**Kick-off: RF sputtering system for 150 mm wafers**

Research fabs and small device makers want to coat wafers with several materials, but can't fill a production cluster tool. We will build them a load-locked RF sputtering deposition system, 25 a year.

What it must do
- Coat at least six 150 mm wafers in a batch, loaded by hand on a carrier of no more than 8 kg with its wafers.
- Lay down at least three materials without breaking vacuum, and clean the wafers by RF etching first.
- Keep film thickness within 5% over the batch.
- Reach 1 x 10^-6 mbar. The chamber stays under vacuum between batches.

What it must fit
- The customer's generator: 13.56 MHz, 50 ohm, 2 kW.
- A cryopump with a 6 inch ASA flange: 279 mm across, eight M16 studs on 241.3 mm.
- 19 inch control chassis.
- Site services: 208 V three-phase at 60 A, air at 4 bar, cooling water up to 5 l/min.

Room
- In use: 1.9 m wide, 1.45 m deep. During service, another 0.8 m is free at one end.
- 2.1 m high when moved through a doorway; 2.6 m ceiling.
- No more than 1,200 kg dry, without generator, compressor and roughing pump.

Service and safety
- One person changes targets without a crane, with the chamber fully uncovered and at least 300 mm free above its rim on the way.
- Nothing heavy may drop when power fails.
- No RF with a cover off, or without cooling water or vacuum.

Cost
- Build cost up to $150,000, without pumps and generator. Tooling for the whole machine up to $10,000.

Processes and suppliers are open.

# The design

**From seven wafers to a chamber**

The batch sets the scale. Seven wafers on a 390 mm circle stand 169 mm apart, which leaves 18 mm between their 151 mm pockets. A 584 mm pallet then has 21 mm of rim to be carried by. I want molybdenum, because it expands little and so holds its growing coating. It is heavy: 3 mm thick, with a 230 mm hole in the middle, the pallet weighs 6.3 kg. At 4 mm it would weigh 8.6 kg and break the 8 kg limit, so 3 mm it is.

The wafers lie face up and the targets look down. Sputtering upward would keep flakes off, but every wafer would need clips that shade its edge. I accept the flakes' risk and make the shields, shutters and mask unscrew for cleaning.

Four round 203.2 mm targets sit on a 200 mm radius, and a turning table carries the wafers past the one in use. Neighbouring centres are 283 mm apart, and each cathode's clamp ring is 276 mm across. Five would stand only 235 mm apart, so four is the most this lid takes. A mask with waisted openings evens out the film. The chamber comes out at 712 mm inside.

Four matching networks would be simple, but the cost aim rules them out. One network feeds a rotary selector with five contacts: four cathodes, and the table for etching, which has a preset tuner of its own.

**Getting a pallet in sideways**

The lock stands beside the chamber, and the pallet travels 801 mm between them. A push rod would stick out by that much and make the machine about 2.46 m wide against 1.9 m. So a carriage runs on rollers through a 636 x 33 mm slot. Its rack is only 547 mm long, shorter than the stroke, and one pinion would lose it. Three pinions, timed by two chains, hand it on.

The slot's door folds down into the lock. With the lock vented, air presses it onto its seat with 0.646 x 0.043 m x 101 kPa = 2.8 kN. Toggle links end 2 degrees past centre and hold it without air. A 50 mm cylinder gives 785 N at 4 bar to work them.

The lock's lid carries 0.682 x 0.618 m x 101 kPa = 43 kN. In 30 mm aluminium it sees about 14 MPa and sags some 0.4 mm; even tripled at the tapped hole in its centre, that is far below yield. Steel of that size would weigh 107 kg against 37 kg, and the mass limit and the lid's actuator both prefer 37.

**A table that is live, wet, turning and lifting**

For etching, the table must carry RF, so it stands on an alumina ring. The earthed shield under it is 3.2 mm away, too close for a discharge to strike at sputtering pressure. The spindle runs in two 6008 bearings, with two lip seals above. A welded bellows lets the whole unit lift by 55 mm. Under vacuum the air pushes up on the bellows with about 0.44 kN. I put the lifted mass at about 70 kg, or 0.69 kN, which leaves 0.25 kN to sink it, besides the pull of the lift cylinder's rod-end air; guide friction and the bellows' stiffness have yet to be taken off that. A 63 mm cylinder has 1.2 kN to raise it even when the chamber is vented.

Held by its control valves alone, the table would sink when power fails. So check valves at the lifting ports of its cylinder and the elevator's trap the air under the piston, and each has a hand vent. The control valves vent all their lines when off, which lets the check valves shut. The table's 0.69 kN need 2.2 bar under the piston, the loaded elevator's 0.08 kN need 1.7, and 4 bar are trapped.

An earthed guard encloses the live slip ring. Without a switch, RF could stay on with the guard off. So a tab of the guard holds in a switch on the lift plate, in series with those on the head's covers.

Each cathode has a copper backing plate with a 7 x 7 mm water channel. At 3 l/min the water runs at 1 m/s, and 2 kW warm it by 10 K. Separate branches could hide a blocked cathode, so table and cathodes lie in one series circuit with one flow switch at its end.

**Uncovering the chamber without a crane**

The lid with cathodes and network is a head of about 185 kg. A hinge with gas springs would have to balance nearly 700 N m, and a failed spring drops it. I choose a screw hoist in the corner and let the raised head swing aside by hand. The Tr24 x 5 screw has a lead angle of 4.2 degrees; friction of 0.1 already holds 5.7, and the motor's worm holds too. At 5 kN and a friction of 0.15 the screw needs about 12 N m, and the motor gives 16.

The head hangs 442 mm off the ram, which makes 800 N m. In the ram's 60 mm neck with its 40 mm bore that is 47 MPa; tripled at a notch it is 141, against C45's yield of about 305. Two bronze bushes, 265 mm apart, take 3 kN each, or 0.9 MPa. A latch holds the head at both ends of its swing, and its switch lets the hoist lower only over the chamber.

The swing is 140 degrees. At 90, the edge of the head's plate would still cover 75 mm of the opening, and the cowl higher up about 150 mm. With the head right aside, the water hoses need about 2.13 m from drum to post and have 2.24 m. The RF coax needs about 2.47 m of its 2.56 m, and has to be led round the rim by hand. Both margins are thin for estimated routes, so these must be laid out before release, and the lines lengthened if need be.

**Making 25 a year**

The tooling limit excludes dies. The frame is mostly sawn 51 x 25 x 3 mm mild steel box, welded and powder coated. The welded vacuum walls are 304 plate and rolled sheet, TIG welded from the vacuum side. The main seal faces and grooves of chamber wall and lock are cut after welding, since welding would warp them. Covers are laser-cut and folded, or rolled; only the drum's lid and the cathodes' dark-space shields are spun.

The gate valve's body and bonnet and the throttle's body are the exception. Milling the gate body from solid would start with a 33 kg billet, so all three are sand cast in A356, with 1.5 degrees of draft and 3 mm of stock on the machined faces. In the gate valve, cams with 2 mm of rise in 15 turn the cylinder's 500 N into over 3 kN on the seal.

I buy the cryopump, roughing valves, gauges, cylinders, vacuum capacitors, feedthroughs and chassis. One type of 24 V worm gear motor serves six axes, which helps the cost.

**Order of assembly**

Frame first, then base plate and deck. Gate valve, throttle and cryopump hang below, followed by the table lift and table. The chamber wall is joined to the equipped lock over two dowels and set down on the base plate's spigot, and the lock's legs are shimmed. The hoist follows, then the head, built up on its own plate. Pipes, boxes and panels come last.

**Check against the brief**

- Batch: met, seven wafers. Loaded carrier: met, 6.5 kg.
- Materials: met, four. Etching: the RF path is there; to be tested.
- Film within 5%: to be tested. I estimate 3.5% at the table's middle height only; the other heights are still to be worked out.
- 1 x 10^-6 mbar: to be tested; I aim for 7 x 10^-7. The lock and its door let the chamber stay under vacuum between batches; the door's tightness is to be tested.
- Generator: the network's match at 2 kW is to be tested. Cryopump flange: met, 279 mm with eight M16 studs on 241.3 mm. Chassis: met, with holes 465 mm apart and 450.5 mm between the posts.
- Supply: met. The heaviest phase carries 12 + 16 + 9 = 37 A.
- Air at 4 bar: to be tested. The table lift's cylinder pushes 122 mm off the table's axis, so friction in the guides may use up its spare force. That friction must be calculated before release, and the cylinder enlarged or moved inward if too little is left. Water: about 3 l/min by estimate; to be tested, once the circuit's pressure loss is calculated and the buyer has named the site's pressure.
- Width: met, 1,661 mm. Depth: met, about 1.23 m, and 1.28 m with the lock's lid open. Swung aside, the head stands out behind and makes it 1.39 m.
- Height: met, 1,836 mm lowered and at most 2,286 mm raised, at the hoist's end stop. The head swings 442 + 362 - 153 = 651 mm past the end, as the hoist stands 153 mm inside it: met.
- Mass: met, 1,038 kg.
- Free height: met. The limit switch stops the hoist at 438 mm, and the mask hangs 85 mm below the plate, which leaves 353 mm.
- Chamber fully uncovered: met. With the head swung right aside, the cowl's nearest corner stands 361 mm from the chamber's axis, and the opening's radius is 338 mm. How hoses and cables run on the way is to be tested.
- One person, no crane: the powered hoist lifts the head; the push needed to swing it and the target change itself are to be tested.
- Power failure: met for the head by the screw's angle. The lock's lid has a self-locking actuator. Table and elevator stand on the air that their check valves trap; the hold is to be tested.
- RF interlocks: switches for the head's covers, the guard round the table's slip ring, water and vacuum are fitted; to be tested. Those of covers and guard reach the generators' enable only over the chassis' bus; a wired contact isn't in the model yet and must be added.
- Build and tooling cost: not costed. The shared network, the shared motor and the lack of dies serve them. Parts, casting patterns and spinning tools must be priced against both limits before release.

Weak spots remain. The top plate has only 73 mm between its cathode holes, so its stress and sag under 39 kN must be calculated before it is made, and the sag then needs measuring. The elevator leaves the pallet 18 mm below the lock's rim, with finger room at two sides only. It needs 21 mm more stroke to bring the pallet's underside up to the rim; that isn't in the model yet. The lock's pump port has eight bolts, too few for copper, so the large ports take rubber gaskets. Some cut edges are still square, such as those of the mask, the power box, the cowl and the chain and motor covers. They need care in handling until each gets the small chamfer that the drum's edges have.

design.py (build123d, millimetres) builds the pieces and their assembly, and ends with product, the parts list, where each made piece names the folder of its shop programs. Its other words: bodies: what moves as one, the first standing still; joins: how the copies of a body hold; joints: a tree, each at 0 in the pose drawn; stops: copies that meet at the end of a range; loops: pins that close a linkage; couples: gears, screws, belts and cables; followers: pushed along until they touch; springs: their two ends; order: each copy with the way it comes from, and how far; show: about six seconds of the product at work; yearly: how many are made in a year; spec: the ratings, loads, sizes and flows of such a product; drives: what moves each axis; tools: tool points with their payload; harnesses: wires and cables with their ends, holds and runs, cut to length. Part 1 of 11:

FILE: design.py
"""The operator stands at +y."""

import math
from functools import cache

from build123d import *


# ---------- Directions ----------
X, Y, Z = [1, 0, 0], [0, 1, 0], [0, 0, 1]
NX, NY, NZ = [-1, 0, 0], [0, -1, 0], [0, 0, -1]
UP, DOWN, FRONT, BACK, RIGHT, LEFT = Rot(0, 0, 0), Rot(180, 0, 0), Rot(90, 0, 0), Rot(-90, 0, 0), Rot(0, 90, 0), Rot(0, -90, 0)  # where a piece's +z points
CENTRE = [(0, 0)]
CUT = Mode.SUBTRACT

# ---------- Materials and finishes ----------
S235, DC01, C45, SS304, PH_STEEL = "mild steel S235", "steel DC01", "steel C45", "stainless steel 304", "stainless steel 17-4PH"
AL_SHEET, AL_BAR, AL_CAST, BRONZE, COPPER, ACETAL = "aluminium 5052-H32", "aluminium 6061-T6", "aluminium A356", "bronze CuSn12", "copper OFHC", "acetal (POM)"
ORANGE, CREAM, GREY, BLACK = "#d2561f paint", "#dedac8 paint", "#b4b6b6 paint", "#17181a paint"
STAINLESS, ALUMINIUM, AS_CAST, BLACK_PLASTIC, WHITE_PLASTIC, OLIVE = "stainless", "aluminium", "cast aluminium", "black plastic", "#ece9e0 plastic", "#77785c paint"

# ---------- Standard parts ----------
PITCH = {3: 0.5, 4: 0.7, 5: 0.8, 6: 1, 8: 1.25, 10: 1.5, 12: 1.75, 16: 2}
CLEAR = {3: 3.4, 4: 4.5, 5: 5.5, 6: 6.6, 8: 9, 10: 11, 12: 13.5, 16: 17.5}
CAP_HEAD = {3: 5.5, 4: 7, 5: 8.5, 6: 10, 8: 13, 10: 16, 12: 18}
PAN_HEAD = {3: (5.6, 2.4), 4: (8, 3.1), 5: (9.5, 3.7), 6: (12, 4.6)}
HEXAGON = {4: (7, 2.8, 3.2), 6: (10, 4, 5.2), 8: (13, 5.3, 6.8), 10: (16, 6.4, 8.4), 16: (24, 10, 14.8)}  # across flats, head, nut
# ISO 3669 CF flanges: outside, thickness, holes, hole, bolt circle, recess, knife edge, tube, bore
CF = {16: (34, 7.5, 6, 4.4, 27, 21.4, 18.3, 18, 15), 40: (70, 12.7, 6, 6.7, 58.7, 48.3, 41.9, 38, 35), 100: (152, 20, 16, 8.4, 130.3, 120.6, 115.3, 102, 98)}
CF_GAP = 0.7  # between two faces, with the gasket in
SOFT_GASKET_T = 2.7  # the CF100 ports take FKM in place of copper, as the lock's has only eight bolts
DOWEL_FIT = 4.98  # reamed under size, to grip a 5 m6 dowel
KNIFE_TIP, KNIFE_FLOOR, KNIFE_ANGLE, KNIFE_ROOT = 0.65, 1.2, 20, 0.7
# ISO 2861 KF flanges: outside, recess, tube, bore, axis to face of an angle valve
KF = {16: (30, 17.2, 20, 16, 40), 40: (55, 41.2, 38, 35, 65), 50: (75, 52.2, 51, 48, 70)}
KF_GAP, KF_RECESS, KF_WELD = 3.9, 2.5, 24  # between two faces; depth of the recess; length of a butt-weld flange
NPT_D, NPT_PITCH = 10.3, 0.941  # 1/8-27 NPT to ASME B1.20.1, drawn without its taper
SQUEEZE = 0.76  # depth of an O-ring's groove, as a share of the cord
RING_LEAD, RING_LEAD_ANGLE = 1.6, 20  # the lead-in of a bore that squeezes an O-ring, to ISO 3601-2
RING_FLARE = RING_LEAD * math.tan(math.radians(RING_LEAD_ANGLE))
EDGE_BREAK = 0.4  # on cut edges that a hand meets
DOVETAIL_MOUTH, DOVETAIL_ANGLE, DOVETAIL_ENTRY = 0.9, 60, 9  # of a groove that keeps its ring when the joint is open
MOTOR_HOLES = [(x, y) for x in (-35, 13) for y in (-15, 15)]  # worm gear motor 58 x 40
GEAR_MODULE, BACKLASH = 1.5, 0.15
BEARING_PRESS = 0.02  # by which a seat is smaller than its outer ring
WASHER_T, LONG_STANDOFF = 1.6, 80


def polar(r, angle):
    return r * math.cos(math.radians(angle)), r * math.sin(math.radians(angle))


def circle_of(n, d, start=0, about=(0, 0)):
    """n places on a bolt circle."""
    return [(about[0] + u, about[1] + v) for u, v in (polar(d / 2, start + 360 * k / n) for k in range(n))]


def grid(us, vs):
    return [(u, v) for u in us for v in vs]


def rectangle(u0, u1, v0, v1):
    return [(u0, v0), (u1, v0), (u1, v1), (u0, v1)]


def at_z(z, spots, facing=UP):
    return [Pos(x, y, z) * facing for x, y in spots]


def at_y(y, spots, facing=FRONT):
    return [Pos(x, y, z) * facing for x, z in spots]


def at_x(x, spots, facing=RIGHT):
    return [Pos(x, y, z) * facing for y, z in spots]


def both_sides(half, spots):
    return at_y(-half, spots) + at_y(half, spots, BACK)


def point(place, x=0, y=0, z=0):
    return [round(v, 3) for v in (place * Pos(x, y, z)).position]


# ---------- Frame ----------
WIDTH, DEPTH, OVERALL_DEPTH = 1651, 940, 1168
MID = DEPTH / 2
RAIL_W, RAIL_H, RAIL_WALL, RAIL_R = 25, 51, 3, 4
SKID_H, FRAME_TOP = 76, 940
SILL, LINTEL = SKID_H + RAIL_H, FRAME_TOP - RAIL_H  # bottom and top of the bays
MID_POST_X, FLOOR_RAIL_X, LOCK_RAIL_X, TIE_X = 1110, 490, 999, 377
BAY_X, BAY_END = MID_POST_X + RAIL_W, WIDTH - RAIL_W  # the right bay
WAIST_Z = 575
BEARER_X, BEARER_BOLTS = (330, 817), (MID - 70, MID + 70)
SLEEVE_D, WELD_CHAMFER = 16, 1.5
BRACE_AT, BRACE_ANGLE = (RAIL_W, 315), -33.5
BRACE_LENGTH = (BRACE_AT[1] - RAIL_W) / math.sin(math.radians(-BRACE_ANGLE))
PAN_T, DECK_T, HOIST_PLATE_T = 2, 1.5, 12
DECK_TOP = FRAME_TOP + DECK_T
DECK_SCREWS = grid((60, 400, 740), [DEPTH - RAIL_W / 2])
GROMMET_AT, BUSHING_HOLE, COAX_HOLE = (240, 120), 90, (604, 98)
ARGON_HOLE, GROMMET_HOLE = (660, 122), 27.8
TAB, TAB_T, TAB_HOLE, TAB_BACK = 40, 3, 28, 8
# panel tabs: the corner that each is welded into, and its quarter turns
OPEN_TABS = [(RAIL_W, LINTEL, 3), (559, LINTEL, 3), (MID_POST_X, LINTEL, 2), (BAY_X, LINTEL, 3), (BAY_END, LINTEL, 2),
             (RAIL_W, SILL, 0), (545, SILL, 0), (MID_POST_X, SILL, 1), (BAY_X, 314, 0), (BAY_END, 314, 1)]
UTILITY_TOP = 313
UTILITY_TABS = [(BAY_X, SILL, 0), (BAY_END, SILL, 1), (BAY_X, UTILITY_TOP, 3), (BAY_END, UTILITY_TOP, 2)]
SIDE_TABS = [(RAIL_H, SILL, 1), (RAIL_H, LINTEL, 2), (DEPTH - RAIL_H, SILL, 0), (DEPTH - RAIL_H, LINTEL, 3)]
TAB_PLACES = [Pos(x, TAB_BACK, z) * FRONT * Rot(0, 0, 90 * k) for x, z, k in OPEN_TABS + UTILITY_TABS]
TAB_PLACES += [Pos(TAB_BACK + 17, y, z) * Rot(0, 0, -90) * FRONT * Rot(0, 0, 90 * k) for y, z, k in SIDE_TABS]
CLIP_T, PANEL_T = 0.8, 2
CONSOLE_Z, CONSOLE_SLOPE = 790, 20
CONSOLE_SCREWS = grid([WIDTH / 2 + 300 * (k - 2.5) for k in range(6)], [LINTEL + 31])

# ---------- Chamber: sizes from its axis ----------
CHAMBER_X, CHAMBER_D, CHAMBER_H, SHELL_T = 476, 724, 305, 6
CHAMBER_R = CHAMBER_D / 2
PLATE_T = 30  # base and top plate
WALL_Z = 952
BASE_Z, HEAD_Z = WALL_Z - PLATE_T, WALL_Z + CHAMBER_H
BASE, WALL, HEAD = (Pos(CHAMBER_X, MID, z) for z in (BASE_Z, WALL_Z, HEAD_Z))
LOWER_RING_H, UPPER_RING_H, RING_BORE = 17, 12, 676
WALL_SEAL = (690, 7)
PORT_Z, PORT_FACE, PORT_LENGTH = 214, 410, 58
PORT_ANGLES = (-87.5, 90)  # reducer flange; viewport
SIDE_PORT, VIEW_PORT = (WALL * Rot(0, 0, angle) * Pos(PORT_FACE, 0, PORT_Z) * RIGHT for angle in PORT_ANGLES)
REDUCER_FACE = SIDE_PORT * Pos(0, 0, CF_GAP + CF[100][1])
TUNNEL_HALF, TUNNEL_Z, TUNNEL_H, TUNNEL_T, TUNNEL_END = 341, 111, 100, 10, 380
PUMP_AT, PUMP_BORE = (172, -130), 200
GATE_BOLTS = circle_of(8, 222, -14.5)
GATE_SEAL = (240, 5)
MANIFOLD_AT = (-29, -235)
BASE_STUBS = [(-235, 0), (-235, 150), (150, 230)]  # vent, gauge and gas
STUB_DROP = 70
TRAP_R, TRAP_Z, TRAP_ANGLES = 260, 95, (50, 270)  # liquid-nitrogen loop
TRAP_D, TRAP_BEND, TRAP_STRAIGHT, TRAP_END = 10, 30, 25, -72
TRAP_SLEEVE_D, TRAP_SLEEVE_BORE, TRAP_SLEEVE_DROP = 20, 18.5, 50
SPIGOT_R, SPIGOT_H = (331, RING_BORE / 2 - 0.15), 4  # centres the wall on the table's axis
LIFTING_HOLES = circle_of(3, 620, 15)  # for M10 eyebolts
LINER_R, LINER_T, LINER_SPAN = 349.5, 1, 110
LINER_GROOVE, LINER_Z = (LINER_R - 1, LINER_R + LINER_T + 1), (LOWER_RING_H - 4, CHAMBER_H - UPPER_RING_H - 8)

# ---------- Table ----------
# Heights over the floor
TABLE_D, TABLE_TOP, TABLE_T, TABLE_LID_T, TABLE_STEP_D = 584, 1123, 16, 4, 554
TABLE_DOWN, TABLE_UP = -20, 35  # at 0 the fork and its pins draw out from under the pallet, 3 clear each way
TABLE_Z = TABLE_TOP - TABLE_T - TABLE_LID_T
DARK_SPACE = 3.2
CHANNEL_DEPTH, CHANNEL_W, SPOKE_W, BOSS_D, CONDUCTOR_D, FEED_TUBE_D = 9, 30, 14, 26, 16, 6
BOSS_TOP, FEED_TUBE_TOP = TABLE_LID_T + CHANNEL_DEPTH, 9.5  # over the table's underside
BOSS_DROP, HUB_BORE = 7, 42  # they leave 7.5 of air between the live boss and the earthed hub
TABLE_EYES = [(0, -95), (0, 95)]  # for M8 eyebolts
PALLET_T, PALLET_BORE, WAFER_D, WAFER_T, WAFERS, WAFER_CIRCLE, POCKET_DEPTH = 3, 230, 150, 0.675, 7, 390, 0.5
AXIS = Pos(CHAMBER_X, MID, 0)
HUB_Z, SPINDLE_Z, SPINDLE_D = 1081, 648, 40
LIFT_PLATE_Z, LIFT_PLATE_T, TIE_PLATE_Z = 675, 15, 560
HOUSING_Z, HOUSING_H, UPPER_BEARING, SPINDLE_SEAT = LIFT_PLATE_Z + LIFT_PLATE_T, 120, 75, 68 - BEARING_PRESS
SEAL_TRACK_D, SEAL_LEAD_D, SEAL_H = 50, 46, 8  # two seals in tandem, packed with PFPE grease between their lips; the lead-in is to DIN 3760
SEAL_Z = [HOUSING_Z + HOUSING_H - drop for drop in (2 * SEAL_H, SEAL_H)]  # the air pushes them against the bellows' flange
BELLOWS_D, BELLOWS_BORE, BELLOWS_FLANGE_T = 86, 62, 12
BELLOWS_Z = HOUSING_Z + HOUSING_H + BELLOWS_FLANGE_T
BELLOWS_H = BASE_Z - BELLOWS_FLANGE_T - BELLOWS_Z
BELLOWS_BOLTS, HOUSING_BOLTS = circle_of(4, 108, 0), circle_of(4, 84, 45)
GUIDE_RODS, GUIDE_D = [(-45, -100), (45, 100)], 20
STOP_PIN_Z = 625  # the pinned sleeves carry the lift until its cylinder is fitted
LIFT_CYLINDER_AT = (-40, 115)
LIFT_CYLINDER_HOLES = grid((-28, 28), (-28, 28))
TABLE_TEETH, TABLE_PINION_TEETH, SPACER_H = 90, 30, 45
TABLE_MOTOR_X, TABLE_MOTOR_Z = -GEAR_MODULE * (TABLE_TEETH + TABLE_PINION_TEETH) / 2, LIFT_PLATE_Z - SPACER_H
TABLE_MOTOR = AXIS * Pos(TABLE_MOTOR_X, 0, TABLE_MOTOR_Z)
TABLE_MOTOR_HOLES = grid((-25, 25), (-46, 46))
CONDUCTOR_Z, CONDUCTOR_TOP, FEED_TUBE_Z = 596, TABLE_Z + 3, 524
CONDUCTOR_H, CONDUCTOR_THREADS = CONDUCTOR_TOP - CONDUCTOR_Z, (48, 15)
SLIP_RING_D, SLIP_RING_H, SLIP_RING_Z = 40, 20, SPINDLE_Z - 36
TORQUE_ARM_T, TORQUE_FOOT_T, TORQUE_SCREW_SEAT, BRUSH_T, BRUSH_Z = 15, 8, 4.6, 0.8, (17, 35)
GUARD_X, GUARD_HALF, GUARD_T, GUARD_Z = (-135, 104), 76, 1.5, SLIP_RING_Z - 12 - LIFT_PLATE_Z
GUARD_PLAN = [(GUARD_X[0], -GUARD_HALF), (32, -GUARD_HALF), (GUARD_X[1], 5.5), (GUARD_X[1], GUARD_HALF), (GUARD_X[0], GUARD_HALF)]  # the cut corner clears the cryopump
GUARD_SCREWS = at_x(GUARD_X[0], grid((-50, 50), [LIFT_PLATE_T / 2]), LEFT) + at_x(GUARD_X[1], grid((28, 60), [LIFT_PLATE_T / 2]))
GUARD_DRIVER, HUB_FILLET = (86, -15.5), 1.2
GUARD_SWITCH = AXIS * Pos(GUARD_X[0], 0, HOUSING_Z) * Rot(0, 0, 180)  # on the lift plate; a tab of the guard holds its plunger in
UNION_SHIELD_D, UNION_SHIELD_WALL, UNION_SHIELD_H = 48, 2, 55
EARTH_RING_D, EARTH_RING_Z, EARTH_RING_H = 61, UPPER_BEARING - 22, 20  # between the spindle's bearings
BRUSH_SET = 6  # degrees by which the slip ring bends the brush: 7 mm at the contact
UNION_ANGLE, UNION_H, UNION_SCREWS, TORQUE_ARM_R = -170, 85, [(-12, 0), (12, 0)], 82
UNION = AXIS * Pos(0, 0, CONDUCTOR_Z) * Rot(0, 0, UNION_ANGLE)
BRUSH_SCREWS, BRUSH_TAIL = grid([-TORQUE_ARM_R], (BRUSH_Z[0] + 4.5, BRUSH_Z[1] - 4.5)), -TORQUE_ARM_R - 9
BRUSHES, BRUSH_FINGERS = [UNION, UNION * Pos(0, 0, sum(BRUSH_Z)) * DOWN], 3
# The tuner cancels the table's 900 pF at the brushes, so that 500 W are 3.2 A in the coax; the 20 A of the table itself pass six fingers, and return by the earth ring and the guard
TUNER, TUNER_WINDOW = AXIS * Pos(GUARD_X[1] + GUARD_T, 0, CONDUCTOR_Z + BRUSH_Z[1]), (5, 32, -22, 4)
TUNER_SCREWS = [(20, 29), (64, 29), (64, -19)]
SPEED_BOARD_AT, SPEED_BOARD_W, SPEED_BOARD_H, SHORT_STANDOFF = (4, 58, 445), 100, 200, 10
SPEED_BOARD = AXIS * Pos(*SPEED_BOARD_AT) * FRONT
SPEED_BOARD_HOLES, HANGER_T, HANGER_SCREWS = grid((-44, 44), (-94, 0, 94)), 2, grid((-16, 34), [58])
HANGER_APRON = 70  # where the board's cables are tied
SPEED_PINS = ["+12V", "PWM", "RUN", "FORWARD", "REVERSE", "BRAKE"]
TABLE_MOTOR_NAME = "DC gear motor 90 V 60 W, 30 rpm, 4.5 N m, with encoder"
UNION_NAME = "two-passage rotary union for water, M16 x 1.5, with an insulating body"
LIFT_CYLINDER_NAME = "three-position air cylinder 63 x 20 + 35, with a reed switch at each position, and check valves with hand vents at the rear port, piloted from the rod end, and at the middle port, piloted from the rear"  # the empty fork moves only while the middle one, 3 mm wide, is made

# ---------- Hoist: heights over the floor ----------
HOIST_REACH, HOIST_ANGLE, HOIST_STROKE, HOIST_LEAD = 442, 43, 450, 5
HOIST_X, HOIST_Y = CHAMBER_X - polar(HOIST_REACH, HOIST_ANGLE)[0], MID - polar(HOIST_REACH, HOIST_ANGLE)[1]
HOIST = Pos(HOIST_X, HOIST_Y, 0)
ARM = HOIST * Rot(0, 0, HOIST_ANGLE)  # +x toward the chamber
GEARBOX_Z, GEARBOX_H = SILL + HOIST_PLATE_T, 59
GEARBOX_BOLTS, GEARBOX_SEAT = grid((-70, 85), (-60, 110)), 29
HOIST_HUB, HOIST_PIN, HOIST_SHAFT = (74, 103), 87, 99  # over the gearbox's foot
COLUMN_D, COLUMN_BORE, COLUMN_FOOT_D = 90, 78, 82
COLUMN_Z, COLUMN_STEP, COLUMN_TOP = 181, 763, 1137
RAM_D, RAM_NECK_D, RAM_Z, RAM_SHOULDER, RAM_TOP = 70, 60, 266, 1238, 1565
KEY_Z, KEY_SCREWS, KEY_SCREW_SEAT = 1092, (1102, 1125), 1 - COLUMN_D / 2
KEYWAY, KEYWAY_FLOOR = (-5.05, 5.05, KEY_Z - HOIST_STROKE - RAM_Z, KEY_Z + 95 - RAM_Z), -30.8
RAM_BORE, RAM_THREAD, RAM_THREAD_DEPTHS, COLUMN_THREAD = 40, 42, (45, 30), 32
THRUST_RING_Z, SLEEVE_Z, SLEEVE_TOP, SLEEVE_R, ARM_Z, ARM_H = 1263, 1285, 1597, 47.5, 1420, 166
CAP_THREAD, CAP_THREAD_DEPTH = 64, 25
HEAD_SWING, HOIST_OVERRUN = 140, 6  # the raised head swings aside by hand, clear of the whole opening; the ram sinks on when the head has seated
FINGER, FINGER_HALF, RAM_COLLAR_D, COLLAR_RELIEF_D = ARM * Rot(0, 0, -15), 8, 104, 96
COLLAR_SEAT_D, COLLAR_PIN = 62, FINGER * Pos(0, RAM_COLLAR_D / 2, (RAM_SHOULDER + THRUST_RING_Z) / 2) * FRONT  # the collar passes the neck freely, and is pinned on its seat
LATCH = FINGER * Pos(-SLEEVE_R, 0, SLEEVE_Z)
LATCH_PIVOT, LATCH_OPEN, LATCH_HALF, LATCH_BACK, LATCH_TOP, LATCH_PLAY = (-10, 50), 6, 13, -3, 72, 0.05
NOTCH_R, NOSE_R, NOSE_Z = 38.5, 41, (RAM_SHOULDER - SLEEVE_Z, THRUST_RING_Z - HOIST_OVERRUN - 1 - SLEEVE_Z)
LATCH_SPRING_D, LATCH_SPRING_WIRE, LATCH_SPRING_LENGTH, LATCH_SPRING_Z = 6.5, 0.8, 14, 65
LATCH_SPRING = LATCH * Pos(LATCH_BACK, 0, LATCH_SPRING_Z) * LEFT
ASIDE_LIFT = 3.5  # by which the second notch holds the finger off its switch: 2 at the plunger
LATCH_SWITCH, LATCH_SWITCH_T, LATCH_SWITCH_SCREWS, LATCH_FLAG = LATCH * Pos(0, LATCH_HALF, 0), 12, grid([-6], (5, 16)), (-16, -13, -11, -2)
ARM_HALF, ARM_T, ARM_BACK, FOOT_T = 44, 8, -60, 20
ARM_BOLTS = grid([-30], (17, 83, 149)) + [(58, 149)]
ARM_JACKS = [(0, 19), (0, 151)]
FOOT_BOLTS = grid((104, 146), (-22, 22))
LIMIT_SWITCH_AT, LIMIT_SCREWS = [(-90, 400), (-120, 686)], [(0, -32), (0, 32)]  # angle, height
LIMIT_SWITCHES = [Rot(0, 0, angle + 90) * Pos(0, -COLUMN_FOOT_D / 2, z) for angle, z in LIMIT_SWITCH_AT]
# Their plungers feel the ram through the column. The end of a flat presses the lower one once the head has seated;
# the ram's foot frees the upper one 12 before the key stops it
LIMIT_PLUNGER, RAM_CAM, RAM_RAMP = 22, 2, 8
RAM_FLAT_TOP = LIMIT_SWITCH_AT[0][1] + LIMIT_PLUNGER + HOIST_OVERRUN - RAM_RAMP / 2 - RAM_Z
RAM_FLAT = [(-RAM_D / 2 - RAM_CAM, -1), (RAM_CAM - RAM_D / 2, -1), (RAM_CAM - RAM_D / 2, RAM_FLAT_TOP), (-RAM_D / 2 - RAM_CAM, RAM_FLAT_TOP + 2 * RAM_RAMP)]
HOIST_MOTOR_NAME = "hoist worm gear motor 115 V 180 W, 72 rpm, 16 N m, self-locking, with thrust bearing"
HOIST_SCREW_NAME = "lead screw Tr24 x 5 with bronze nut"

# ---------- Head: heights over the top plate's underside ----------
CATHODE_R = 200
CATHODES = [HEAD * Rot(0, 0, 90 * k) * Pos(CATHODE_R, 0, 0) for k in range(4)]
DIAGONALS = [HEAD * Rot(0, 0, 45 + 90 * k) for k in range(4)]
TARGET_D, TARGET_T, BACKING_T, INSULATOR_T = 203.2, 6.35, 15, 10
CATHODE_Z, CATHODE_FLOOR, CATHODE_FLANGE_D, CATHODE_FLANGE_T = -27, 36, 240, 12
CATHODE_HOLE = TARGET_D + 2 * DARK_SPACE
MAGNET_H, YOKE_T, CENTRE_MAGNET_D = 16, 8, 60  # the target wears in a ring 94 across
MAGNET_GAP = 1.5  # to the backing plate: glue lines, plating and tolerances take 0.8 of it at most
MAGNET_ROOM = MAGNET_GAP + MAGNET_H + YOKE_T
BACKING_SCREWS, CLAMP_SCREWS, SHIELD_SCREWS = circle_of(6, 180), circle_of(4, 258), circle_of(3, 232)
BACKING_SEAL = (190, 3)  # air inside, vacuum outside
COOLING_RINGS, COOLING_W, COOLING_LID_D, COOLING_LID_T, WATER_BOSS_H = (29, 42, 55, 68), 7, 154, 3, 7  # the channel is square
WATER_PORTS, FITTING_HOLE = [(0, -COOLING_RINGS[1]), (0, COOLING_RINGS[1])], 22  # the holes pass the tubes and their release tool
COOLING_WAY = [(COOLING_RINGS[ring], a, b) for ring, a, b in ((1, -90, -250), (0, 110, -65), (1, -65, 70), (2, 70, -250), (3, 110, 450))]  # arcs from inlet to outlet: radius, from, to
CATHODE_TERMINAL, SHIELD_DROP, SHIELD_T, SHIELD_MOUTH = (-50, 0), 53, 1.5, TARGET_D - 7.2
DIVIDER_H, DIVIDER_SCREWS = 55, [(100, 0), (300, 0)]
MASK_D, MASK_T, MASK_POSTS = 656, 2, circle_of(4, 644, 35)  # under the shutters
MASK_OPENING = [(100, 55), (125, 24), (160, 16), (235, 24), (264, 85), (296, 65)]  # radius on the table, half width
SHUTTER_D, DISC_Z, VANE_Z, SHUTTER_T = 628, -63, -75, 2
DISC_SCREWS, VANE_SCREWS, DISC_HUB_R, VANE_HUB_D = circle_of(3, 60, 60), circle_of(3, 32), 36, 44  # the disc comes off over the vane's hub
SHUTTER_HOUSING_TOP, SHUTTER_GEAR_TOP, SHUTTER_PLATE_Z = 80, 102, 130
SHUTTER_HOUSING_SCREWS, SHUTTER_POSTS = circle_of(4, 80), [polar(78, 135), polar(78, 225), polar(96, 45)]
SHUTTER_TEETH, SHUTTER_PINION_TEETH = 48, 24
SHUTTER_PINION_AT = polar(GEAR_MODULE * (SHUTTER_TEETH + SHUTTER_PINION_TEETH) / 2, 45)
SHUTTER_MOTORS = [Pos(*at) * Rot(0, 0, 135) * DOWN for at in (SHUTTER_PINION_AT, (0, 0))]
NETWORK_Z, NETWORK_T, NETWORK_D, NETWORK_POSTS = 233, 3, 560, circle_of(4, 510, 45)
NETWORK = HEAD * Pos(0, 0, NETWORK_Z + NETWORK_T)
PLINTH_T, PLINTH_Y, PLINTH_SCREWS, PLINTH_SEATS = 12, (-150, 150), [(-110, 0), (110, 0)], [(-50, 0), (50, 0)]
CAPACITORS = [NETWORK * Pos(x, PLINTH_Y[1], PLINTH_T) for x, _ in PLINTH_SEATS]
BRIDGE_H, BRIDGE_SCREWS = 180, grid((-152, 152), (-25, 10))
COIL_R, COIL_TURNS, COIL_LENGTH, COIL_TUBE = 40, 4.5, 60, 10
STRAP_W, STRAP_T = 20, 1  # silver-plated copper: the tank's 28 A lose 23 W a metre in it
COIL_SKEW = math.degrees(math.acos(COIL_R / PLINTH_SEATS[1][0]))
COIL_LEAD, COIL_POSTS = 50, [NETWORK * Pos(x, PLINTH_Y[0], PLINTH_T) for x, _ in PLINTH_SEATS]
POST_FLAT, POST_TERMINAL, CAPACITOR_FLAT, ELECTRODES = 6.5, 21, 26, (11, 78)
ELECTRODE_Y, UPPER_ELECTRODE_Z, BRIDGE_IN = PLINTH_Y[1] - CAPACITOR_FLAT, PLINTH_T + ELECTRODES[1], 132
BRIDGE_TERMINAL = (ELECTRODE_Y - 11, UPPER_ELECTRODE_Z)
DETECTOR_AT, DETECTOR_W, DETECTOR_H, DETECTOR_HOLES = (0, -232), 110, 60, grid((-49, 49), (-24, 24))
DETECTOR = NETWORK * Pos(*DETECTOR_AT, SHORT_STANDOFF)
DETECTOR_PINS = ["+15V", "GND", "MAGNITUDE", "PHASE"]
FILTER_AT, FILTER_SCREWS = (-185, -105), grid((-38, 38), [0])
FILTER = NETWORK * Pos(*FILTER_AT)
CONTACT_Z, CONTACT_T, CONTACTS, CONTACT_POSTS = NETWORK_Z - SPACER_H, 8, [polar(45, angle) for angle in (0, 90, 180, 270, 225)], [polar(68, angle) for angle in (45, 157.5, 292.5)]  # four cathodes, and the table
STRAP_Z, RISER_R, RISER_ANGLE = CONTACT_Z - CONTACT_T - STRAP_T, 140, 135  # the centre stud's strap rises through the deck there
WIPER_T, WIPER_SET, WIPER_SCREWS = 0.8, 0.4, circle_of(2, 40)  # the leaf is set that far into the studs
WIPER_Z, ROTOR_D, ROTOR_RECESS = CONTACT_Z + 6 - WIPER_SET, 52, (32, 1.5)
MOTORS = {"Disc": HEAD * Pos(0, 0, SHUTTER_PLATE_Z + 3) * SHUTTER_MOTORS[0], "Vane": HEAD * Pos(0, 0, SHUTTER_PLATE_Z + 3) * SHUTTER_MOTORS[1], "Selector": NETWORK * Rot(0, 0, 36) * DOWN,
          "Tune": CAPACITORS[0] * Pos(0, 0, BRIDGE_H - PLINTH_T) * Rot(0, 0, 90) * DOWN, "Load": CAPACITORS[1] * Pos(0, 0, BRIDGE_H - PLINTH_T) * Rot(0, 0, 90) * DOWN}
SHUTTER_PINION = MOTORS["Disc"] * Rot(0, 0, 180 / SHUTTER_PINION_TEETH)
GEAR_MOTOR_NAME = "worm gear motor 24 V 60 rpm, 1.8 N m, 58 x 40, shaft 8 mm, with multi-turn absolute encoder on the output"  # selector, shutters and capacitors know their places at power-up
VANE_COUPLING = MOTORS["Vane"] * Pos(0, 0, SHUTTER_PLATE_Z + 3 - SHUTTER_GEAR_TOP - 25.05) * Rot(0, 0, -90)  # the vane hangs by it on the disc's tube
CAPACITOR_NAME = "variable vacuum capacitor 1000 pF 5 kV with a 6 mm tuning shaft"  # matches loads down to 2.6 ohm
DRUM_Z, DRUM_TOP, DRUM_T, LID_TOP = 11, 517, 2, 529
DRUM_LID_R, DRUM_LID_H, DRUM_LID_CORNER, SHIELD_FLANGE_R, SHIELD_CORNER = CHAMBER_R + 0.3, 30, 10, 122, 3
ACCESS_ANGLES, ACCESS_SPAN, ACCESS_Z, ACCESS_T = (-76, 19, 114), 90, (14, 214), 1.2
ACCESS_PANELS = [HEAD * Rot(0, 0, angle) for angle in ACCESS_ANGLES]
ACCESS_SCREWS = grid((-43.3, 43.3), (22, 107, 188))  # angle, height
PANEL_SWITCHES, PANEL_SWITCH_SCREWS = [Rot(0, 0, angle) * Pos(CHAMBER_R, 0, PLATE_T) for angle in (-45, 45, 135)], grid([-30], (-11, 11))
LID_SCREWS = grid((0, 90, 180), [508])
COWL_Z, COWL_HALF, COWL_FRONT, COWL_KNEE, COWL_WING = 229, 176, -440, -344, (355, -165)
COWL_END = (339, -142)
SHELF_Z, SHELF_T = 486, 3
COVER_SWITCH = Rot(0, 0, -90) * Pos(-COWL_FRONT, 0, SHELF_Z)  # on the connector panel, which leaves with the cowl; the cowl in turn locks the drum's lid
HEAD_SWITCHES = PANEL_SWITCHES + [COVER_SWITCH]
ROOF_SCREWS = [(-220, -200), (220, -200)]
CONNECTOR_PANEL = (-171, 171, 329, 527)
CONNECTOR_SCREWS = grid((-143, -71.5, 0, 71.5, 143), (335, 521)) + grid((-164, 164), (373, 428, 483))
D_SUB = {25: (53, 47, 39), 9: (31, 25, 17)}  # flange, screw spacing, shell
D_SUB_REAR, D_SUB_PLAY = {25: (41.3, 10.7), 9: (19.3, 10.7)}, 0.35  # rear shells to IEC 60807-3; the cut-outs are that much larger all round
D25_AT, D9_AT = [(-72, 486), (0, 454), (0, 422), (70, 486), (0, 376)], [(-110, 430), (110, 430)]
PANEL_FACE = COWL_FRONT - PANEL_T
D25_PLACES, D9_PLACES = [HEAD * Pos(x, PANEL_FACE, z) * FRONT for x, z in D25_AT], [HEAD * Pos(x, PANEL_FACE, z) * FRONT * Rot(0, 0, 90) for x, z in D9_AT]
HEAD_UNIONS = [(-41 + 27.4 * k, 298) for k in range(7)]
HEAD_TUBES = (1, 2, 3, 4, 5, 7)  # the sixth union is spare
COWL_SOCKETS, DC_SOCKET = [(-408, 466), (-408, 412)], (-372, 254)
RF_SOCKET_AT = [(-82, -390), (-148, -412)]  # from the generator; to the table
RF_SOCKETS = [HEAD * place for place in at_z(COWL_Z, RF_SOCKET_AT)]
DC_PINS = HEAD * Pos(18 - COWL_HALF, *DC_SOCKET) * RIGHT
METER_AT, METER_SCREWS = (68, -370), [(-56, 90), (56, 90)]
# The fan blows straight down on the coil, whose 60 W then warm it 35 K; the air leaves past straps and capacitors by slots in the far side of the drum
FAN_AT, FAN_W, FAN_H, FAN_SCREWS = Pos(0, PLINTH_Y[0]), 119, 38, grid((-52.4, 52.4), (-52.4, 52.4))
FAN = HEAD * FAN_AT * Pos(0, 0, LID_TOP - DRUM_T)
INLET_D, INLET_HOLES = 8.5, [spot for ring in range(2, 6) for spot in circle_of(6 * ring, 21 * ring)]
VENT_W, VENT_Z, VENT_ANGLES = 6, (250, 320), range(60, 121, 3)
LATCH_GROMMET_AT, GROMMET_GRIP = (200, 110), 2.3  # angle and height on the drum; the thickest panel
LATCH_GROMMET = HEAD * Rot(0, 0, LATCH_GROMMET_AT[0]) * Pos(CHAMBER_R, 0, LATCH_GROMMET_AT[1]) * RIGHT

# ---------- Load lock: sizes from the middle of the door seat's lower edge ----------
SEAT_X, LOCK_Z = 877, 1012
LOCK = Pos(SEAT_X, MID, LOCK_Z)
PORT_FLANGE_T, LOCK_FLANGE_T = SEAT_X - CHAMBER_X - TUNNEL_END, 22
LOCK_END, LOCK_HALF, LOCK_H, LOCK_T, LOCK_FLOOR_T, COLLAR_H = LOCK_FLANGE_T + 762, 355, 177, 12, 20, 25
LOCK_IN, LOCK_CENTRE = LOCK_HALF - LOCK_T, 400
CARRIAGE_STROKE = SEAT_X + LOCK_CENTRE - CHAMBER_X
LID, LID_OPENING, LID_SEAL, LID_T = (46, 754, -320, 320), (70, 730, -298, 298), (59, 741, -309, 309), 30
LID_Z = LOCK_H + COLLAR_H
LID_R, LID_OPENING_R, ROOF_R, EDGE = 4, 30, 5, 1.5
SLOT, DOOR_SEAL, WINDOW, FLANGE_SEAL = (-318, 318, 89, 122), (-323, 323, 84, 127), (-341, 341, 32, 148), (-347, 347, 26, 154)
LID_CORD, DOOR_CORD, FLANGE_CORD = (LID_SEAL, 41, 5), (DOOR_SEAL, 9, 3), (FLANGE_SEAL, 12, 4)  # centre line, its corner radius, cord
FLANGE_BOLTS = grid((-310, -170, 170, 310), (12, 166))
FLANGE_DOWELS = [(-240, 12), (240, 166)]  # they line the lock's tracks up with the chamber's
DOOR_SQUEEZE = 0.72  # depth of the door seal's groove, as a share of the cord
LOCK_LEG_X, LOCK_LEG_Y = (LOCK_RAIL_X + RAIL_H / 2 - SEAT_X, BAY_END + RAIL_W / 2 - SEAT_X), (-200, 280)
LEG_HOLE, LEG_SHIM = 10, 2  # the legs float on the frame, and are shimmed once the wall has seated
PUMP_TUBE_AT, PUMP_TUBE_DROP, PUMP_GAUGE_Z, PUMP_GAUGE_ANGLE = (613, -215), 290, -155, -150
LOCK_PUMP_PORT = LOCK * Pos(*PUMP_TUBE_AT, -PUMP_TUBE_DROP) * DOWN
LOCK_GAUGE = LOCK * Pos(*PUMP_TUBE_AT, PUMP_GAUGE_Z) * Rot(0, 0, PUMP_GAUGE_ANGLE) * Pos(CF[100][7] / 2 + 10, 0, 0) * RIGHT
LOCK_SIDE_AT, LOCK_SIDE_LENGTH = (560, 89), 40
LOCK_SIDE_PORT = LOCK * Pos(LOCK_SIDE_AT[0], -LOCK_IN - LOCK_SIDE_LENGTH, LOCK_SIDE_AT[1]) * FRONT
LOCK_ROUGH_AT, LOCK_ROUGH_DROP, LOCK_VENT_AT = (80, 110), 160, (520, 120)
SERVICE_PORTS = [BASE * Pos(*at, -STUB_DROP) for at in BASE_STUBS] + [LOCK * Pos(*LOCK_VENT_AT, LOCK_FLOOR_T - STUB_DROP - PLATE_T)]

# Isolation door, drawn open
DOOR_HINGE, DOOR_OPEN, DOOR_T, DOOR_HALF, DOOR_SPAN, DOOR_PIN = (12.05, 68), 83, 12, 330.5, (10, 65), (-3, 37.5)  # shut, it lies on the seat; the links push on the seal's centre line
DOOR_RIB, DOOR_LUG, DOOR_LUG_W = (DOOR_PIN[1] - 8, DOOR_PIN[1] + 8, 36), 8, 14  # the rib from, to and its height
DOOR = LOCK * Pos(DOOR_HINGE[0], 0, DOOR_HINGE[1]) * Rot(0, DOOR_OPEN, 0)
HINGE_Y, HINGE_HALF, HINGE_SCREWS = (-220, 220), 15, [(-9, -24), (9, -24)]
DOOR_SHAFT, DOOR_SHAFT_D, DOOR_BUSH_D, CRANK_R, CRANK_Y = (214, 83), 16, 20, 59, -393
SHAFT = LOCK * Pos(DOOR_SHAFT[0], 0, DOOR_SHAFT[1])
OPEN_PIN = Vector(point(SHAFT.inverse() * DOOR, DOOR_PIN[0], 0, DOOR_PIN[1]))
SHUT_SPAN = math.dist(DOOR_SHAFT, (DOOR_HINGE[0] + DOOR_PIN[0], DOOR_HINGE[1] + DOOR_PIN[1]))
LEVER_R = round((SHUT_SPAN ** 2 - OPEN_PIN.length ** 2) / (2 * (SHUT_SPAN + OPEN_PIN.Z)), 2)  # lever and link come into line as the door seats
SHAFT_FLANGE_SCREWS, GLAND_SPIGOT, GLAND_DEPTH, GLAND_SEAL = circle_of(4, 66, 45), 22, 12, (28.5, 3)
LINK_Y, LINK_T, END_PLAY, SHAFT_BUSH_L = 331, 5, 0.5, 8
LEVER_Y, LEVER_HUB = LOCK_IN - END_PLAY, 11
LEVER_ARM = LEVER_Y - LINK_Y - LINK_T - END_PLAY
LEVER_PINS = grid((LEVER_HUB / 2 - LEVER_Y, LEVER_Y - LEVER_HUB / 2), [0])
LEVERS = [SHAFT * Rot(0, 0, angle) * Pos(0, LEVER_Y, 0) for angle in (180, 0)]
# Each link's pin is an eccentric, drawn at mid throw. It is set so that the shut door lies on its seat under the seal's 1.4 kN a link, about 0.5 further, and pinched.
ECCENTRIC_THROW, ECCENTRIC_SHANK_D, ECCENTRIC_D, ECCENTRIC_HEAD, LEVER_EYE_R, LEVER_SLIT = 0.8, 10, 12, (14, 0.7), 9, 1.5
TOGGLE_PINS = [lever * Pos(0, -LEVER_ARM, -LEVER_R) * FRONT for lever in LEVERS]
PINCH_SEAT, PINCH_SCREW = ECCENTRIC_THROW + 3.5, (-LEVER_ARM / 2, -LEVER_R - 11)
LINK_FROM, LINK_TO = point(SHAFT, z=-LEVER_R), point(DOOR, DOOR_PIN[0], 0, DOOR_PIN[1])
LINK_LENGTH = math.dist(LINK_FROM, LINK_TO)
LINK = Pos(*LINK_FROM) * Rot(0, math.degrees(math.asin((LINK_TO[2] - LINK_FROM[2]) / LINK_LENGTH)), 0)
DOOR_PIVOT, DOOR_STROKE, DOOR_PISTON = (326, -268), 85, (70, 90)
DOOR_BORE, DOOR_BARREL_R, DOOR_ROD_D, DOOR_AIR_PORTS = 50, 27, 16, (34, 182)
DOOR_REACH = math.dist(DOOR_PIVOT, (DOOR_SHAFT[0], DOOR_SHAFT[1] - CRANK_R))
PIVOT_SPAN = math.dist(DOOR_PIVOT, DOOR_SHAFT)
CRANK_OPEN, CRANK_SHUT = (math.degrees(math.acos((PIVOT_SPAN ** 2 + CRANK_R ** 2 - reach ** 2) / (2 * PIVOT_SPAN * CRANK_R))) for reach in (DOOR_REACH, DOOR_REACH + DOOR_STROKE))
CRANK_SWING = CRANK_SHUT - CRANK_OPEN  # the stroke ends 2 degrees past the toggle's centre, so the door stays shut without air
DOOR_CYLINDER = LOCK * Pos(DOOR_PIVOT[0], CRANK_Y, DOOR_PIVOT[1]) * Rot(0, math.degrees(math.asin((DOOR_SHAFT[0] - DOOR_PIVOT[0]) / DOOR_REACH)), 0)
DOOR_CYLINDER_NAME = "round air cylinder 50 x 85 with rod clevis and reed switches"  # drawn right in; the clevis sets the open door

# Lid arm
LID_HINGE, LID_OPEN, HOOD_HALF, HOOD_BACK, HOOD_TIP, HOOD_Z, HOOD_TOP, HOOD_T = (-500, 180), 50, 104, -525, -15, 151, 271, 5
GUSSET_T, GUSSET_X = 8, HOOD_HALF - HOOD_T - 0.5
CLEAT_Y, CLEAT_T, CLEAT_SCREWS = (-200, -45), 6, [(13, -18), (13, 18)]
LID_FLOAT = 2  # the lid hangs on shoulder screws, and settles level on its seal
CLEATS = [LOCK * Pos(LOCK_CENTRE + side * HOOD_HALF, y, LID_Z + LID_T + LID_FLOAT) * Rot(0, 0, 90 - 90 * side) for side in (-1, 1) for y in CLEAT_Y]
UPRIGHT_HALF, UPRIGHT_T, UPRIGHT_OUT, UPRIGHT_Z = 34, 6, -425, -217
ACTUATOR_AT, ACTUATOR_Z = (391, -400), -182
ACTUATOR, ACTUATOR_PIVOT = LOCK * Pos(*ACTUATOR_AT, ACTUATOR_Z), LOCK * Pos(LOCK_CENTRE, ACTUATOR_AT[1], ACTUATOR_Z)
LID_SWITCH_X, LID_SWITCH_L, LID_SWITCH_W, SWITCH_CLIP_T = 336, 44, 14, 1.5
LID_SWITCH = LOCK * Pos(LID_SWITCH_X, HOOD_BACK, HOOD_Z)
SWITCH_CLIP_SCREWS = grid((-8, 8), [8])
LUG_T, LUG_HALF = 10, 20
ROD_EYE = LOCK * Pos(*ACTUATOR_AT, LID_HINGE[1])
ACTUATOR_NAME = "electric linear actuator 24 V, 6000 N, 5 mm/s, stroke 80, self-locking, with end switches and overload cut-out"  # right out with the lid open

# Carriage and its drive
CHAIN_PITCH, SPROCKET_D, PINION_D, PINION_Z = 6.35, 30.5, 19, 83
PINION_X = (98 - 25 * CHAIN_PITCH, 98, 98 + 84 * CHAIN_PITCH)
FEEDTHROUGHS = [LOCK * Pos(x, -LOCK_HALF, PINION_Z) * FRONT for x in PINION_X]
# With 19 teeth on the pinion and 15 on the sprocket, the chain times a shaft in fifteenths of a tooth. So set, the rack meets each pinion within 0.05 of its pitch.
SPROCKET_TEETH, PINION_TIMING = 15, (-2, 0, 3)  # sprocket teeth by which each shaft is turned
PINION_SHAFTS = [place * Rot(0, 0, 360 * k / SPROCKET_TEETH) for place, k in zip(FEEDTHROUGHS, PINION_TIMING)]
FEEDTHROUGH_SCREWS, FEEDTHROUGH_BOSS_D, BOSS_SPIGOT_D = circle_of(4, 41, 45), 56, 24
OUTER_CHAIN, INNER_CHAIN, RACK_IN = 44, -29.8, -54  # from the wall's outer face
OUTER_SPROCKET, INNER_SPROCKET = Pos(0, 0, OUTER_CHAIN), Pos(0, 0, INNER_CHAIN)
CHAIN_W, CHAIN_H = 8.4, 6  # 04C-1, over its joining link; it runs 1.5 clear of track and door link
SHOE_X, SHOE_Z, SHOE_T, SHOE_TRAVEL, SHOE_SCREWS = 470, PINION_Z - (SPROCKET_D - CHAIN_H) / 2, 11, 32, grid((-9, 9), [15])
SHOE = LOCK * Pos(SHOE_X, -LOCK_IN, SHOE_Z)
CARRIAGE_X, CARRIAGE_Z, CARRIAGE_T, CARRIAGE_HALF, LEDGE = (225, LOCK_END - LOCK_T), 101, 4, 307, 280
ROLLER_X, ROLLER_Z, ROLLER_D = (255, 380, 505, 630, 755), 111, 16
BAR_SCREWS, ROLLER_RELIEF = (290, 440, 570, 720), (8, 18, 0.5)
TRACK_Y, TRACK_H, TRACK_GROOVE, TRACK_PLAY = (CARRIAGE_HALF + 0.5, CARRIAGE_HALF + 12.5), 25, 9, 0.8
TRACK_MOUTH = (12, 1.5)  # length and flare of the lead-in
GUIDE_PAD_X, GUIDE_PAD_PLAY = (274, 470, 737), 0.3
TRACK_Z = ROLLER_Z + TRACK_PLAY / 2
TRACK_STUD_D, STUD_SOCKET = 10, 2  # the studs are welded into sockets, then faced and tapped from the flange's dowel holes
PALLET_PINS = [(LOCK_CENTRE + x, y) for x, y in (polar(TABLE_D / 2 + 5.5, angle) for angle in (-105, -30, 30, 105))]
MAGNET_AT, MAGNET_SCREWS = (627, -279), [(-17, 0), (17, 0)]
LOCK_TRACK, LOCK_TRACK_SCREWS = (85, 771), (128, 428, 728)
CHAMBER_TRACK, CHAMBER_TRACK_SCREWS = (-557, -24), (-225, -110)
CARRIAGE_MOTOR = FEEDTHROUGHS[2] * Pos(0, 0, 70) * Rot(0, 0, 180) * DOWN
CARRIAGE_MOTOR_POSTS, MOTOR_PLATE_T = [(12, 42), (12, -42)], 3
FEEDTHROUGH_NAME, RACK_NAME = "rotary vacuum feedthrough, O-ring flange 50, shaft 8", "stainless rack and pinion set, module 1, 19 teeth"
ELEVATOR, ELEVATOR_TOP, ELEVATOR_STROKE, ELEVATOR_DROP = LOCK * Pos(LOCK_CENTRE, 0, 0), 81, 100, 260
ELEVATOR_SCREWS, ELEVATOR_D, ELEVATOR_SPIGOT, ELEVATOR_BUSH, PLATFORM_T = circle_of(4, 56, 45), 16, (25, 5), 40, 6
CYLINDER_NOSE, PISTON_Z = 22, -130  # from the shoulder of the ISO 6432 cylinder
ELEVATOR_NAME = "nose-mounted air cylinder, bore 25, stroke 100, with reed switches, and a check valve with hand vent at the lower port, piloted from the upper"

# Covers: x, y, width, depth, height
CHAIN_COVER, MOTOR_COVER, COVER_T = (774, 5, 224, 77, 188), (1480, 8, 150, 84, 221), 1.5

CHAIN_COVER_FEET, MOTOR_COVER_FEET, FOOT_W = (12, 12), (10, 64), 18  # left and right, behind the front face
COVER_SCREWS = [(x + dx, y + dy) for (x, y, w, _, _), feet in ((CHAIN_COVER, CHAIN_COVER_FEET), (MOTOR_COVER, MOTOR_COVER_FEET)) for dx, dy in zip((-FOOT_W / 2, w + FOOT_W / 2), feet)]
KEEPER_SCREWS, KEEPER_T = [(1615, 922)], 3
SENSOR_BARS = [Pos(638, MID - TUNNEL_HALF, 1128), Pos(1460, MID - LOCK_HALF, 1172)]
SENSOR_BAR_LENGTH, SENSOR_AT, SENSOR_SCREWS = 140, (46, 64), [(-12, 0), (12, 0)]
SENSORS = [bar * Pos(x, -8, 0) * FRONT for bar, x in zip(SENSOR_BARS, SENSOR_AT)]

# ---------- Pumping: heights over the floor ----------
STACK = AXIS * Pos(*PUMP_AT)
CRYO_ANGLE = -10
CRYO = STACK * Rot(0, 0, CRYO_ANGLE)
ASA_D, ASA_STUDS, ASA_SEAL = 279, circle_of(8, 241.3, 22.5), (205, 5)  # 6 inch ASA flange
CRYO_D, CRYO_Z, CRYO_FLANGE_Z, THROTTLE_Z, GATE_Z = 203, 401, 725, 750, 811
COLD_HEAD_Z, COLD_HEAD_D, COLD_HEAD_FACE, HELIUM_RETURN_Z = 307, 126, -125, 40
COMPRESSOR_PLUG = Pos(258, 50, SILL + HOIST_PLATE_T - 7)  # parked on the hoist plate
HOSE_CUFF, HOSE_RIB_PITCH = 36, 11
CRYO_NAME = "two-stage cryopump, 6 inch ASA flange, 1500 l/s"
ANGLE_VALVE_NAME = "bellows-sealed right-angle valve KF{} with spring-return air cylinder"
PIPE_D, PIPE_WALL, PIPE_Y, PIPE_Z, PIPE_END, LEAK_X = 38, 1.5, 65, 789, 735, 440
MANIFOLD = AXIS * Pos(*MANIFOLD_AT, PIPE_Z)
MANIFOLD_HALF, MANIFOLD_BORE, MANIFOLD_NECK, MINI_PORT_Z = 22, 30, (42, 68), 55
ROUGHING_VALVE, POPPET_STROKE, SERVICE_VALVE_H = (64, 190), 25, 130  # across the body, and height
MINI_PORT = MANIFOLD * Pos(0, -MANIFOLD_HALF - 22, MINI_PORT_Z) * FRONT
MANIFOLD_GAUGE = MANIFOLD * Pos(MANIFOLD_HALF, 0, 20) * RIGHT
CHAMBER_VALVE = MANIFOLD * Pos(3 - MANIFOLD_HALF - KF_WELD - KF_GAP, 0, 0) * LEFT * Rot(0, 0, -90)
CHAMBER_VALVE_OUT = CHAMBER_VALVE * Pos(KF[40][4], 0, KF[40][4]) * RIGHT
ELBOW_X, VALVE_OUT_Y = point(CHAMBER_VALVE_OUT)[:2]
ELBOW_R = 70
ELBOW_TANGENT = VALVE_OUT_Y - KF_GAP - KF_WELD - PIPE_Y - ELBOW_R
TEE_HALF = LEAK_X - ELBOW_X - ELBOW_R
PIPE_SEAM = LEAK_X + TEE_HALF
LEAK_PORT, LEAK_DROP = Pos(LEAK_X, PIPE_Y, PIPE_Z - 68) * DOWN, 68
COPPER_X, COPPER_D, UNION_Z = 557, 16, 724
REGEN_VALVE = (477, 222, 341)
COPPER_WAY = [Vector(p) - (COPPER_X, PIPE_Y, UNION_Z) for p in ((COPPER_X, PIPE_Y, UNION_Z - 4), (COPPER_X, PIPE_Y, 639), (*REGEN_VALVE[:2], 614), (*REGEN_VALVE[:2], REGEN_VALVE[2] + 45))]
REGEN_PORT = (-80, -24)
REGEN_WAY = [Vector(26, 0, 0), Vector(70, 0, 0), *(Vector(*point(CRYO, *REGEN_PORT, z)) - REGEN_VALVE for z in (REGEN_VALVE[2], CRYO_Z + 10))]
COPPER_TUBE, REGEN_TUBE = (COPPER_D, 1, 40), (12, 1, 24)  # diameter, wall, bend radius
SLEEVE_AT, TEE_AT = Vector(750, PIPE_Y, PIPE_Z), Vector(976, 28, 748)
BRANCH_WAY = (TEE_AT - SLEEVE_AT).normalized()
TEE = Plane(TEE_AT, x_dir=-BRANCH_WAY, z_dir=Vector(Z).cross(BRANCH_WAY)).location  # +z runs back to the hose
TEE_FRONT, TEE_BACK = 72, 70
PUMP_LINE = TEE * Pos(0, 0, -TEE_FRONT) * DOWN
LOCK_VALVE = LOCK * Pos(*LOCK_ROUGH_AT, -LOCK_ROUGH_DROP - KF_GAP) * DOWN * Rot(0, 0, 90)
LOCK_VALVE_OUT = LOCK_VALVE * Pos(KF[40][4], 0, KF[40][4]) * RIGHT
HOSE_CLAMPS = [Pos(710, PIPE_Y, PIPE_Z) * RIGHT * Rot(0, 0, 195), Plane(SLEEVE_AT + BRANCH_WAY * 42, z_dir=BRANCH_WAY).location, TEE * Pos(0, 0, 52)]
SERVICE_VALVES = [SERVICE_PORTS[k] * Pos(0, 0, -KF_GAP) * DOWN * Rot(0, 0, -90) for k in (0, 2, 3)]  # chamber vent, argon, lock vent
ION_GAUGE = SERVICE_PORTS[1] * Pos(0, 0, -KF_GAP) * DOWN
KF16_JOINTS = [port * Pos(0, 0, -KF_GAP / 2) * Rot(0, 0, 90) for port in SERVICE_PORTS]
KF40_JOINTS = [CHAMBER_VALVE * Pos(0, 0, -KF_GAP / 2) * Rot(0, 0, 180), CHAMBER_VALVE_OUT * Pos(0, 0, KF_GAP / 2) * Rot(0, 0, -90)]
KF40_JOINTS += [LOCK_VALVE * Pos(0, 0, -KF_GAP / 2) * Rot(0, 0, 180), LOCK_VALVE_OUT * Pos(0, 0, KF_GAP / 2) * Rot(0, 0, 90)]
KF50_JOINTS = [PUMP_LINE * Pos(0, 0, KF_GAP / 2) * Rot(0, 0, 90)]

# Gate valve, drawn shut: sizes from the middle of its lower face
GATE, GATE_H = STACK * Pos(0, 0, GATE_Z), BASE_Z - GATE_Z
DRAFT, CAST_R, CAST_STOCK, GATE_PARTING = 1.5, 3, 3, 57
GATE_STUDS, STUD_DEPTH = [point(Rot(0, 0, CRYO_ANGLE), *at)[:2] for at in ASA_STUDS], 17
CASING_HALF, CASING_Z, CASING_END, CASING_R = 136, (20, 79), 342, 30
BOLT_RELIEF = point(STACK.inverse(), BEARER_X[1], BEARER_BOLTS[0])[:2]  # room for a base bolt's head
GATE_FLOOR, GATE_SEAT, GATE_LEDGE, GATE_ROOF, ROOM_HALVES, ROOM_END = 29, 30, 42.5, 70, (114, 126), 333
WHEEL_ROOM_X, GATE_TRACK_Z, GATE_TRACK_T, GATE_TRACK_IN, GATE_TRACK_END = -30, 45.3, 7.6, 105, 252  # the wheels run 0.1 over the track, and the lifted seal 0.7 over the seat
EAR_SLOT_HALF, EAR_SLOT_DEPTH = 134, 10
TRACK_RING_D, TRACK_RING_Z, TRACK_RING_T = 244, 69.1, 3  # takes the cams' thrust; its recess is milled in one set-up with the seat
TRACK_RING_SCREWS, TRACK_RING_SEAT = circle_of(2, 220, 8), 85
SEAT_POCKET_D, SEAT_POCKET_H, SEAT_POCKET_X = 232, 16, 3.9  # its wall stops the gate over the port
BONNET_X, BONNET_END, BONNET_FLANGE_T, BONNET_HALF, BONNET_Z, BONNET_SEAT = 236, 349, 16, 146, (2, 97), 12
BONNET_SCREWS, BONNET_CORD = grid((-120, -40, 40, 120), (10, 89)), ((-139, 139, 23, 76), 12, 4)
BONNET_DOWELS = [(-80, 10), (80, 89)]  # they line the cylinder's rod up with the track
